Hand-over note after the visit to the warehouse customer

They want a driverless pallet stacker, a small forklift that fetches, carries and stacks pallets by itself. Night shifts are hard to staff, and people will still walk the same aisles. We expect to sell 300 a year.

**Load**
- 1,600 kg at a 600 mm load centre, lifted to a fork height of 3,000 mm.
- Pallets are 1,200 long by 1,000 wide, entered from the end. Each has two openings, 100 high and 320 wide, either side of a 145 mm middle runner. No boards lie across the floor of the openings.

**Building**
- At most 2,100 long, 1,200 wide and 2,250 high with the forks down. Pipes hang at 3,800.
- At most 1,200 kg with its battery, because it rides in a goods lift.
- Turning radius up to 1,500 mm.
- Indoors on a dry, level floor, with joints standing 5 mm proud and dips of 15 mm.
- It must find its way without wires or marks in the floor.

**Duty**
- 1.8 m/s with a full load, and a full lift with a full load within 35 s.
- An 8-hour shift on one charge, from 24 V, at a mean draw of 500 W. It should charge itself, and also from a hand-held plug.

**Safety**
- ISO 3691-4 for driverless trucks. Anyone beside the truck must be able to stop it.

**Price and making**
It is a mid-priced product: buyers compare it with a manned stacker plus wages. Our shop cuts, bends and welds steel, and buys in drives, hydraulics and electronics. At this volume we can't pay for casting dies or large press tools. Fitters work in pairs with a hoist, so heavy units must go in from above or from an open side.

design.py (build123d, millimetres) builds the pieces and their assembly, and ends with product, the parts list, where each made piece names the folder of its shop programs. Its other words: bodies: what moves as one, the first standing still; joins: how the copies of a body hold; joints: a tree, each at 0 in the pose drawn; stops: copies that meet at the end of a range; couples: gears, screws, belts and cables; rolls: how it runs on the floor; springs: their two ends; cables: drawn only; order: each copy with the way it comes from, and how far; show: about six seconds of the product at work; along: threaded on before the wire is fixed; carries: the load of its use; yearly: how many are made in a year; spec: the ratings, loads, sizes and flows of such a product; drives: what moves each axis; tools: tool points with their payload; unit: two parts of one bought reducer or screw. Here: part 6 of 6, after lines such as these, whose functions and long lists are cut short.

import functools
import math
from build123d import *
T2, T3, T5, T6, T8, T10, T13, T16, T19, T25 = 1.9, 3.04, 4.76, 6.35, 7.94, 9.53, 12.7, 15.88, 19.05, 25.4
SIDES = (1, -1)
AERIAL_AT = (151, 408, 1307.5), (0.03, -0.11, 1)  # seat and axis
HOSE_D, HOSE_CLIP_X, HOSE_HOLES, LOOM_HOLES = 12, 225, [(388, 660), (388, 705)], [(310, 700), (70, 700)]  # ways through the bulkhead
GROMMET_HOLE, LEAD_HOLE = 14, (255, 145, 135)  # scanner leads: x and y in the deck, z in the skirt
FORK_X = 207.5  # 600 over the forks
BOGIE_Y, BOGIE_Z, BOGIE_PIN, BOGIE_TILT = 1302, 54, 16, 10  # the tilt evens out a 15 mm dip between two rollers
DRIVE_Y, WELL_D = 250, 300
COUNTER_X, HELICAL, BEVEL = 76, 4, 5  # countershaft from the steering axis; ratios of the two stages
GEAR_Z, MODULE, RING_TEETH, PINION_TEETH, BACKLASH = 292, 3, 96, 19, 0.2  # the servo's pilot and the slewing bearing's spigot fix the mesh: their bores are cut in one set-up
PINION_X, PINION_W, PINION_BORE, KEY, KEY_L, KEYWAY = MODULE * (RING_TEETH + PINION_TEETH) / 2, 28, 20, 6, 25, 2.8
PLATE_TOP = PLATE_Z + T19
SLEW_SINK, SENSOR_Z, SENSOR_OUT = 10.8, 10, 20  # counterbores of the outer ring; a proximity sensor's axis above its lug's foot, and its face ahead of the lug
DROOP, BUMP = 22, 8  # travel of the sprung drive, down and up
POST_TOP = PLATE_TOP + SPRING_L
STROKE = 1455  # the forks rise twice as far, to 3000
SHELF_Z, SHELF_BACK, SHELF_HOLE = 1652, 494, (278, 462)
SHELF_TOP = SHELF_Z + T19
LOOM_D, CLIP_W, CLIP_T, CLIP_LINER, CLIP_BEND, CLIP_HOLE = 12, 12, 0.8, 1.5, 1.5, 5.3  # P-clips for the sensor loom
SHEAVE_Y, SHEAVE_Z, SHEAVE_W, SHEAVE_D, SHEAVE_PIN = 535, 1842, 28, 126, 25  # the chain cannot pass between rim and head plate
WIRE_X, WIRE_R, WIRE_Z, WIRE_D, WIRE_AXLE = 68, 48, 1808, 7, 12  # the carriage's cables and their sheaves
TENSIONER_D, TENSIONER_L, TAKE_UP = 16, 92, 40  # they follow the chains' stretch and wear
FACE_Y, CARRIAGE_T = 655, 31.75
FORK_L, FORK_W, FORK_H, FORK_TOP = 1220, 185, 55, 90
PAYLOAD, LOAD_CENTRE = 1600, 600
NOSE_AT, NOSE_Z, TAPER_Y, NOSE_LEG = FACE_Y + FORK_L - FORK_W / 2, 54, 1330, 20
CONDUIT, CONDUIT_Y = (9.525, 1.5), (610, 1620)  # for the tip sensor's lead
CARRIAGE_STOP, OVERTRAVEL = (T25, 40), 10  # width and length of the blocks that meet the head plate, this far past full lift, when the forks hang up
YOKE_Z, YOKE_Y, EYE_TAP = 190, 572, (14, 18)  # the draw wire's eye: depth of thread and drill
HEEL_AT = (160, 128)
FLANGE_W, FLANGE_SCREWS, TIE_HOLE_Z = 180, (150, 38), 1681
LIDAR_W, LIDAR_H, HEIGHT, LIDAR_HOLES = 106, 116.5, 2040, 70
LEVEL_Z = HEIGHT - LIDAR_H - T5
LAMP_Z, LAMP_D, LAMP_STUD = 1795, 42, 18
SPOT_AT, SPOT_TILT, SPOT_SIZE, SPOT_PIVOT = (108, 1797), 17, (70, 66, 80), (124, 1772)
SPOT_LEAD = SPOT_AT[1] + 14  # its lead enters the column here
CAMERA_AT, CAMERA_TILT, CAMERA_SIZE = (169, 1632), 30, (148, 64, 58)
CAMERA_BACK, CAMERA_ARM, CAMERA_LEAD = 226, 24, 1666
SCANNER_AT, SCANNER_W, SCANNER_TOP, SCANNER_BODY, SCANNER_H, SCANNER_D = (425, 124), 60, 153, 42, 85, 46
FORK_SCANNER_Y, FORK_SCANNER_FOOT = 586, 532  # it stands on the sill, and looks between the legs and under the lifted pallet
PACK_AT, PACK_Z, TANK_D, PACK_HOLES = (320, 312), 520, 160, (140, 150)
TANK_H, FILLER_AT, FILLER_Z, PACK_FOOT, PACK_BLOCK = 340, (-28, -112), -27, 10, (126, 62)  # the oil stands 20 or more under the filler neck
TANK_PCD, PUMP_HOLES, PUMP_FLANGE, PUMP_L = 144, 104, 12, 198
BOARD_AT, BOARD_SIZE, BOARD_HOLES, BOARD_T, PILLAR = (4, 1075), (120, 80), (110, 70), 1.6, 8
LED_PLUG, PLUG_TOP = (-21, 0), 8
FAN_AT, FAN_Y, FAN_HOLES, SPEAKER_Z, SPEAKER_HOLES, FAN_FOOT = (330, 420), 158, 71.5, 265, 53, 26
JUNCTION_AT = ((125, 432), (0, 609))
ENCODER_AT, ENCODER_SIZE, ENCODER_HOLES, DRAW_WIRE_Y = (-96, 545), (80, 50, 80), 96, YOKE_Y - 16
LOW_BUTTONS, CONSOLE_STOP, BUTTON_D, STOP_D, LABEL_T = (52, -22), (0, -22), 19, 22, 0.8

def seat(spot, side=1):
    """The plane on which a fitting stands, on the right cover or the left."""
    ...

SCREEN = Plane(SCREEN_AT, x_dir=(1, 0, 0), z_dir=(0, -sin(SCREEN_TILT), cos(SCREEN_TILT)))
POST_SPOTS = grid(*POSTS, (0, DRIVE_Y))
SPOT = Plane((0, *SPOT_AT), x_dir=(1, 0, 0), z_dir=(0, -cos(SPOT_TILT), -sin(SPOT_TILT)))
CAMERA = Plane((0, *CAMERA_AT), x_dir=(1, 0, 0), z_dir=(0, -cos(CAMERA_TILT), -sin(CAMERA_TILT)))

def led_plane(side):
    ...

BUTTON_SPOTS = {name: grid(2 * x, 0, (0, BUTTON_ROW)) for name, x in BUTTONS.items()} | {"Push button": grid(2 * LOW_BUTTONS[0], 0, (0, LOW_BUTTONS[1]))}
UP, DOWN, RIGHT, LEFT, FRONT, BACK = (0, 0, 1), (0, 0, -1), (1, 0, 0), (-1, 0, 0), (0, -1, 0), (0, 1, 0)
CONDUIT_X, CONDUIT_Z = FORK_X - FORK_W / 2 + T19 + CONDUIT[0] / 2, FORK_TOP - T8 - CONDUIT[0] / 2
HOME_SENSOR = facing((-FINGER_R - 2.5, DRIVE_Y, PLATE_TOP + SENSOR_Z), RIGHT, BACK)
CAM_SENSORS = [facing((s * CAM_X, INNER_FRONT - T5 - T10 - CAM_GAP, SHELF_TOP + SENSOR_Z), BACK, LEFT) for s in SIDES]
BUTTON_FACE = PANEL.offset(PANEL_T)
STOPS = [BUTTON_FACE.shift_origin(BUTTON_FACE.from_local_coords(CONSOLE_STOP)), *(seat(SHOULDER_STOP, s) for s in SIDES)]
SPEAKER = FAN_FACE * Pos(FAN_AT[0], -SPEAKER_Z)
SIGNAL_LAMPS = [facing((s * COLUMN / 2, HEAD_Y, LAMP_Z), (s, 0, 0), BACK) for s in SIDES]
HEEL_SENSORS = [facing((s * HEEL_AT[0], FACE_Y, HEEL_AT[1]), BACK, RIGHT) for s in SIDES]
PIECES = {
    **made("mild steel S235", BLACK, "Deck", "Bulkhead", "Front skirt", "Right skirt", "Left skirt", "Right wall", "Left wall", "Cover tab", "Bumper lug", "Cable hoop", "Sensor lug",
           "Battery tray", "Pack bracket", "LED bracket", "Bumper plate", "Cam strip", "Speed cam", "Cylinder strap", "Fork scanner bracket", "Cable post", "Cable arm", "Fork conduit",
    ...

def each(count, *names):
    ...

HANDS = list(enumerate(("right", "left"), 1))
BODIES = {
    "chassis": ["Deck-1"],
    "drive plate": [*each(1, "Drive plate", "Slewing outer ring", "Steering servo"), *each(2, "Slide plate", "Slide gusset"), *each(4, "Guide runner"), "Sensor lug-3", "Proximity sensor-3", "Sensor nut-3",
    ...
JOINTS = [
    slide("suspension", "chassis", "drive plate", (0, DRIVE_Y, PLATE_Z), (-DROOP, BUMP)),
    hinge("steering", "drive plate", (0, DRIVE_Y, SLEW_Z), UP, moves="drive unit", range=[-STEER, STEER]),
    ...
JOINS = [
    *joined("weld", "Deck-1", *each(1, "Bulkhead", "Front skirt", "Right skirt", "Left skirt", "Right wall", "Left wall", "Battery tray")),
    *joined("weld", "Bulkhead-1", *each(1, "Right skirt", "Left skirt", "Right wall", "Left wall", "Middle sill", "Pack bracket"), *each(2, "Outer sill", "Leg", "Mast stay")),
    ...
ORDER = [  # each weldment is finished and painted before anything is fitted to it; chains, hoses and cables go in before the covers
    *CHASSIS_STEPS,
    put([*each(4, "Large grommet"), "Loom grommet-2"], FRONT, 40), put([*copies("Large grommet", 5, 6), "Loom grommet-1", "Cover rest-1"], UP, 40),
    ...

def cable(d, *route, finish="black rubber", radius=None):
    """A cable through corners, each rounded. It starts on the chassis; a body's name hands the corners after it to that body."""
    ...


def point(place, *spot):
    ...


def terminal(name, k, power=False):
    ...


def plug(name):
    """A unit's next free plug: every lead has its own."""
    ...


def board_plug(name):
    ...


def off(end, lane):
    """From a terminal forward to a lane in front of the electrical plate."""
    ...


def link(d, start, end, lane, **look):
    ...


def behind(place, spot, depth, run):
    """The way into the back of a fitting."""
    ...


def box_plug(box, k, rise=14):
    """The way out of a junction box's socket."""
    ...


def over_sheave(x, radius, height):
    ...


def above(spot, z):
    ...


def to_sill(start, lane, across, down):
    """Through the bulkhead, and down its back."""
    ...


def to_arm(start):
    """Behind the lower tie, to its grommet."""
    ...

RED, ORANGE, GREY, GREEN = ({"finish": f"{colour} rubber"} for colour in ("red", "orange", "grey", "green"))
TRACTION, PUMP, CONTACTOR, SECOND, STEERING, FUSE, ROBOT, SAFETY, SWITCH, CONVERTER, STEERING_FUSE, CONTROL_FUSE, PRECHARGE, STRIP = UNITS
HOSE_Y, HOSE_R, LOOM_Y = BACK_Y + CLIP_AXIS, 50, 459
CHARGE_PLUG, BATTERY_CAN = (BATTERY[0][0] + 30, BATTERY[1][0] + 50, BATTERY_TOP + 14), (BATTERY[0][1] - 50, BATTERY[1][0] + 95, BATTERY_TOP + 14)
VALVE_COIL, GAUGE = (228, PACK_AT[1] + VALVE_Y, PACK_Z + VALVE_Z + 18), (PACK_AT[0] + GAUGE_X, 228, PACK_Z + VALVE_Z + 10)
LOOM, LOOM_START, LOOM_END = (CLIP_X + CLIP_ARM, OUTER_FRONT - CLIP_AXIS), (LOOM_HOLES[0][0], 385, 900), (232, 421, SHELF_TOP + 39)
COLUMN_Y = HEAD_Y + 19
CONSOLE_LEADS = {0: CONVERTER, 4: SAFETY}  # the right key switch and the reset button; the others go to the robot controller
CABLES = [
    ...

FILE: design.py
    *(cable(d, *off(plug(STEERING), lane), (PINION_X, lane, 920), (PINION_X, lane, 790), (PINION_X, y, 680), "drive plate", (PINION_X, y, z), (PINION_X, DRIVE_Y + 44, z), **look)
      for d, lane, y, z, look in ((9, 304, 340, PLATE_TOP + 167, ORANGE), (6, 292, 322, PLATE_TOP + 193, GREY))),
    cable(4, *off(plug(STEERING), 310), (-112, 310, 790), (-203, DRIVE_Y, 700), "drive plate", (-203, DRIVE_Y, PLATE_TOP + SENSOR_Z), point(HOME_SENSOR, 0, 0, -42)),
    cable(5, *off(plug(PUMP), 240), (PACK_AT[0], 277, 880), (PACK_AT[0], 277, PACK_Z + PACK_BLOCK[1] + PUMP_L), **GREY),
    cable(4, *off(plug(PUMP), GAUGE[1]), above(GAUGE, 880), GAUGE, **GREY),
    link(5, plug(PUMP), plug(SAFETY), 276), cable(5, *off(plug(SAFETY), 270), (VALVE_COIL[0], 270, 980), (VALVE_COIL[0], 270, 760), above(VALVE_COIL, 660), VALVE_COIL),
    # logic
    link(6, terminal(FUSE, 0, True), terminal(CONTROL_FUSE, 0, True), 318, **RED), link(5, terminal(CONTROL_FUSE, 1, True), plug(CONVERTER), 300, **RED),
    link(5, terminal(TRACTION, 3, True), plug(CONVERTER), 290), link(5, plug(CONVERTER), plug(STRIP), 294, **RED),
    *(link(5, plug(STRIP), end, 282, **RED) for end in (plug(ROBOT), plug(SAFETY), plug(SWITCH), board_plug("supply"))),
    *(link(4, plug(STRIP), end, 286, **GREY) for end in (plug(ROBOT), plug(SAFETY), board_plug("lamps"), board_plug("spot"))),
    link(5, plug(ROBOT), board_plug("control"), 320, **GREY), link(5, plug(ROBOT), plug(SWITCH), 270, **GREEN), link(5, plug(ROBOT), plug(SAFETY), 276, **GREY),
    link(5, plug(ROBOT), plug(TRACTION), 305, **GREY), link(5, plug(TRACTION), plug(STEERING), 296, **GREY), link(5, plug(STEERING), plug(PUMP), 300, **GREY),
    cable(5, *off(plug(ROBOT), BATTERY_CAN[1]), above(BATTERY_CAN, 960), BATTERY_CAN, **GREY),
    cable(5, *to_sill(plug(ROBOT), 285, -6, 110), (ENCODER_AT[0], LOOM_Y, 110), (ENCODER_AT[0], ENCODER_AT[1] - ENCODER_SIZE[1] / 2, 110), **GREY),
    # stop circuit
    *(link(5, plug(SAFETY), plug(unit), 284) for unit in (CONTACTOR, SECOND, TRACTION, PUMP, STEERING)),
    *(link(5, plug(SAFETY), plug(unit), 280, **GREY) for unit in (TRACTION, STEERING)),
    cable(5, *off(plug(SAFETY), 270), *behind(STOPS[0], (0, 0), 44 - LABEL_T, 30)),
    *(cable(5, *off(plug(SAFETY), 278), (s * 300, 278, 1125), *behind(p, (0, 0), 44 - LABEL_T, 30)) for s, p in zip(SIDES, STOPS[1:])),
    cable(4, *off(plug(SAFETY), 250), (LEAD_HOLE[0] - 7, LEAD_HOLE[1], 900), (LEAD_HOLE[0] - 7, LEAD_HOLE[1], 110), (LEAD_HOLE[0] - 7, 190, 100), (LEAD_HOLE[0] - 7, 190, 47), (LEAD_HOLE[0] - 7, 53, 47)),
    *(cable(4, *off(plug(unit), 244), *((s * x, LEAD_HOLE[1] + beside, z) for x, z in ((LEAD_HOLE[0], 1000), LEAD_HOLE[::2], (402, LEAD_HOLE[2]))), **look)
      for s in SIDES for unit, beside, look in ((SAFETY, -2.1, GREY), (SWITCH, 2.1, GREEN))),
    *(cable(4, *to_sill(plug(unit), 280, beside, SCANNER_TOP - 20), *((x, y, SCANNER_TOP - 20) for x, y in ((48 + beside, 520), (48 + beside, FORK_SCANNER_Y + beside), (SCANNER_W / 2 - 2, FORK_SCANNER_Y + beside))), **look)
      for unit, beside, look in ((SAFETY, 0, GREY), (SWITCH, 6, GREEN))),
    # console and warnings
    *(cable(3, *off(plug(CONSOLE_LEADS.get(k, ROBOT)), 235), *behind(BUTTON_FACE, p, 30, 25), **GREY) for k, p in enumerate(sum(BUTTON_SPOTS.values(), []))),
    cable(6, *off(plug(ROBOT), 300), *behind(SCREEN, (-40, 0), 28, 50), **GREY),
    *(cable(3, *off(plug(ROBOT), 295), (s * 115, 295, 1170), (s * 115, 370, 1200), (s * 115, 400, 1270), *behind(seat(AERIAL_AT, s), (0, 0), 12, 18)) for s in SIDES),
    *(cable(4, *off(board_plug("strips"), 288), (s * 290, 288, 1125), *behind(led_plane(s) * Rot(180, 0, 0), (LED_PLUG[0], -LED_PLUG[1]), BOARD_T + PLUG_TOP, 18)) for s in SIDES),
    *(cable(3, *off(board_plug("fans"), 215), (s * 275, 170, 900), (s * 275, 170, FAN_AT[1]), (s * (FAN_AT[0] - 40), 170, FAN_AT[1])) for s in SIDES),
    cable(3, *off(plug(ROBOT), 190), (268, 190, 900), (235, 198, 560), (235, 198, SPEAKER_Z), (FAN_AT[0], 198, SPEAKER_Z), point(SPEAKER, 0, 0, 24)),
    # up the mast, the trunk and two Ethernet leads in one sleeve
    *(cable(d, *off(plug(unit), 292), (LOOM_START[0], 292, 1000), above(LOOM_START, 940), LOOM_START, **look) for d, unit, look in ((6.5, STRIP, {}), (5, SWITCH, GREEN), (5, SWITCH, GREEN))),
    cable(LOOM_D, LOOM_START, above(LOOM_START, LOOM_HOLES[0][1]), (LOOM_START[0], LOOM_Y, LOOM_HOLES[0][1]), (*LOOM, 790), (*LOOM, 1560), (*SHELF_HOLE, 1620), (*SHELF_HOLE, LOOM_END[2]), LOOM_END),
    cable(6.5, LOOM_END, *box_plug(0, 7, 21)[::-1]),
    cable(5, *to_arm([LOOM_END, (185, JUNCTION_AT[0][1] + 20, TIE_HOLE_Z + 18)]), (0, COLUMN_Y, TIE_HOLE_Z), (0, COLUMN_Y, LEVEL_Z + T5)),
    cable(5, *to_arm([LOOM_END, (185, JUNCTION_AT[0][1] + 20, TIE_HOLE_Z + 18)]), (0, 330, TIE_HOLE_Z), (0, 270, CAMERA_LEAD), (0, 206, CAMERA_LEAD), point(CAMERA, 0, 10, -CAMERA_SIZE[2] / 2)),
    *(cable(4, *box_plug(0, k), (s * 190, 438, TIE_HOLE_Z + 22), *behind(p, (0, 0), 42, 16)) for k, s, p in zip((6, 5), SIDES, CAM_SENSORS)),
    cable(4, *to_arm(box_plug(0, 2)), (0, COLUMN_Y - 5, TIE_HOLE_Z), (0, COLUMN_Y - 5, SPOT_LEAD), (0, 160, SPOT_LEAD), point(SPOT, 0, 0, -SPOT_SIZE[2] / 2)),
    *(cable(3, *to_arm(box_plug(0, k)), (s * 5, COLUMN_Y, TIE_HOLE_Z), (s * 5, COLUMN_Y, 1740), *behind(p, (0, 0), LAMP_STUD, 14)) for k, s, p in zip((3, 4), SIDES, SIGNAL_LAMPS)),
    # over the sheaves to the carriage's tensioners, and in a loop to its box
    *(cable(WIRE_D, *box_plug(0, k, 21), (s * WIRE_X, 462, SHELF_TOP + 30), (s * WIRE_X, SHEAVE_Y - WIRE_R, SHELF_TOP + 55), (s * WIRE_X, SHEAVE_Y - WIRE_R, SHELF_TOP + 98),
            *over_sheave(s * WIRE_X, WIRE_R, WIRE_Z), (s * WIRE_X, SHEAVE_Y + WIRE_R, YOKE_Z + 120), (s * WIRE_X, SHEAVE_Y + WIRE_R, YOKE_Z + 38), (s * 35, 545, YOKE_Z + 38), (s * 35, 545, YOKE_Z + 100),
            *box_plug(1, 5 * (s > 0), 63)[::-1], radius=WIRE_R) for k, s in zip((1, 0), SIDES)),
    *(cable(4, "carriage", *box_plug(1, k, 34), (s * 21, 562, YOKE_Z + 71), (s * 150, 562, YOKE_Z + 71), (s * 150, 562, 175), (s * CONDUIT_X, 585, 130), (s * CONDUIT_X, 585, CONDUIT_Z),
            (s * CONDUIT_X, CONDUIT_Y[1] + 20, CONDUIT_Z), (s * FORK_X, CONDUIT_Y[1] + 20, CONDUIT_Z), (s * FORK_X, NOSE_AT - 114, CONDUIT_Z)) for k, s in zip((4, 1), SIDES)),
    *(cable(4, "carriage", *box_plug(1, k, 42), (s * 7, 566, YOKE_Z + 79), (s * HEEL_AT[0], 566, YOKE_Z + 79), *behind(p, (0, 0), 58, 31)) for k, s, p in zip((3, 2), SIDES, HEEL_SENSORS)),
]

product = {
    "name": "Autonomous stacker forklift",
    "yearly": 300,
    "pieces": PIECES,
    "bodies": BODIES,
    "joins": JOINS,
    "joints": JOINTS,
    "stops": [
        {"joint": "suspension", "at": -DROOP, "between": ["Drive plate-1", "Guide post-1"]},
        {"joint": "suspension", "at": BUMP, "between": ["Drive plate-1", "Spring cap-1"]},
        *({"joint": f"{hand} tensioner", "at": end, "between": [f"Tensioner plunger-{k}", f"Tensioner barrel-{k}"]} for k, hand in HANDS for end in (0, TAKE_UP)),
        *({"joint": "lift", "at": end, "between": ["Cylinder rod-1", "Cylinder barrel-1"]} for end in (0, STROKE)),
        *({"joint": "carriage", "at": STROKE + OVERTRAVEL, "between": [stop, "Head plate-1"]} for stop in each(2, "Carriage stop")),
        *({"joint": f"{hand} bogie", "at": s * BOGIE_TILT, "between": [f"Rocker-{2 * k}", f"Bogie stop-{2 * k - (s > 0)}"]} for k, hand in HANDS for s in SIDES),
    ],
    "couples": [
        {"follows": "pinion", "drive": "steering", "ratio": -RING_TEETH / PINION_TEETH, "between": ["Steering pinion-1", "Ring gear-1"]},
        {"follows": "countershaft", "drive": "traction", "ratio": BEVEL, "between": ["Gearbox countershaft-1", "Gearbox output-1"], "unit": True},
        {"follows": "rotor", "drive": "countershaft", "ratio": -HELICAL, "between": ["Gearbox input-1", "Gearbox countershaft-1"], "unit": True},
        {"follows": "carriage", "drive": "lift", "ratio": 1, "cable": True},  # by two leaf chains over the sheaves
    ],
    "drives": [
        {"joint": "traction", "by": ["Traction motor-1", "Traction rotor-1"], "rated": 120, "peak": 330, "speed": 990, "brake": True},
        {"joint": "steering", "by": ["Steering servo-1", "Steering shaft-1"], "rated": 218, "peak": 540, "speed": 89},
        # Both cylinders together, fed by the pump: 90 mm/s empty and 50 laden; the check valve and the shut lowering valve are its brake
        {"joint": "lift", "by": ["Cylinder barrel-1", "Cylinder rod-1"], "rated": 40000, "peak": 42700, "speed": 90, "brake": True},
    ],
    "springs": [{"copy": f"Drive spring-{k}", "from": ["drive plate", [*p, PLATE_TOP]], "to": ["chassis", [*p, POST_TOP]]} for k, p in enumerate(POST_SPOTS, 1)],
    "rolls": {"along": list(FRONT), "driven_by": "traction",
              "wheels": [["traction", "Drive tyre-1"], *([f"{hand} castor wheel", f"Castor wheel-{k}"] for k, hand in HANDS), *([f"load roller {k}", f"Load roller-{k}"] for k in range(1, 5))]},
    "tools": [{"on": f"Fork top-{k}", "at": [s * FORK_X, FACE_Y + LOAD_CENTRE, FORK_TOP], "payload_kg": PAYLOAD / 2} for k, s in enumerate(SIDES, 1)],
    "carries": [{"on": each(2, "Fork top"), "newtons": round(PAYLOAD * 9.81, -2)}],
    "cables": CABLES,
    "order": ORDER,
    "show": [
        {"move": {"traction": -250}, "seconds": 1.2},
        {"move": {"lift": 60}, "seconds": 0.5},
        {"move": {"traction": 0}, "seconds": 1.2},
        {"move": {"steering": 60}, "seconds": 0.6},
        {"move": {"steering": 0}, "seconds": 0.5},
        {"move": {"lift": STROKE}, "seconds": 2},
        {"move": {"lift": 0}, "seconds": 1.5},
    ],
    "spec": {"size": [1890, 1050, HEIGHT], "grams": 1090000, "volts": 24, "watts": 500, "run_hours": 8},
}
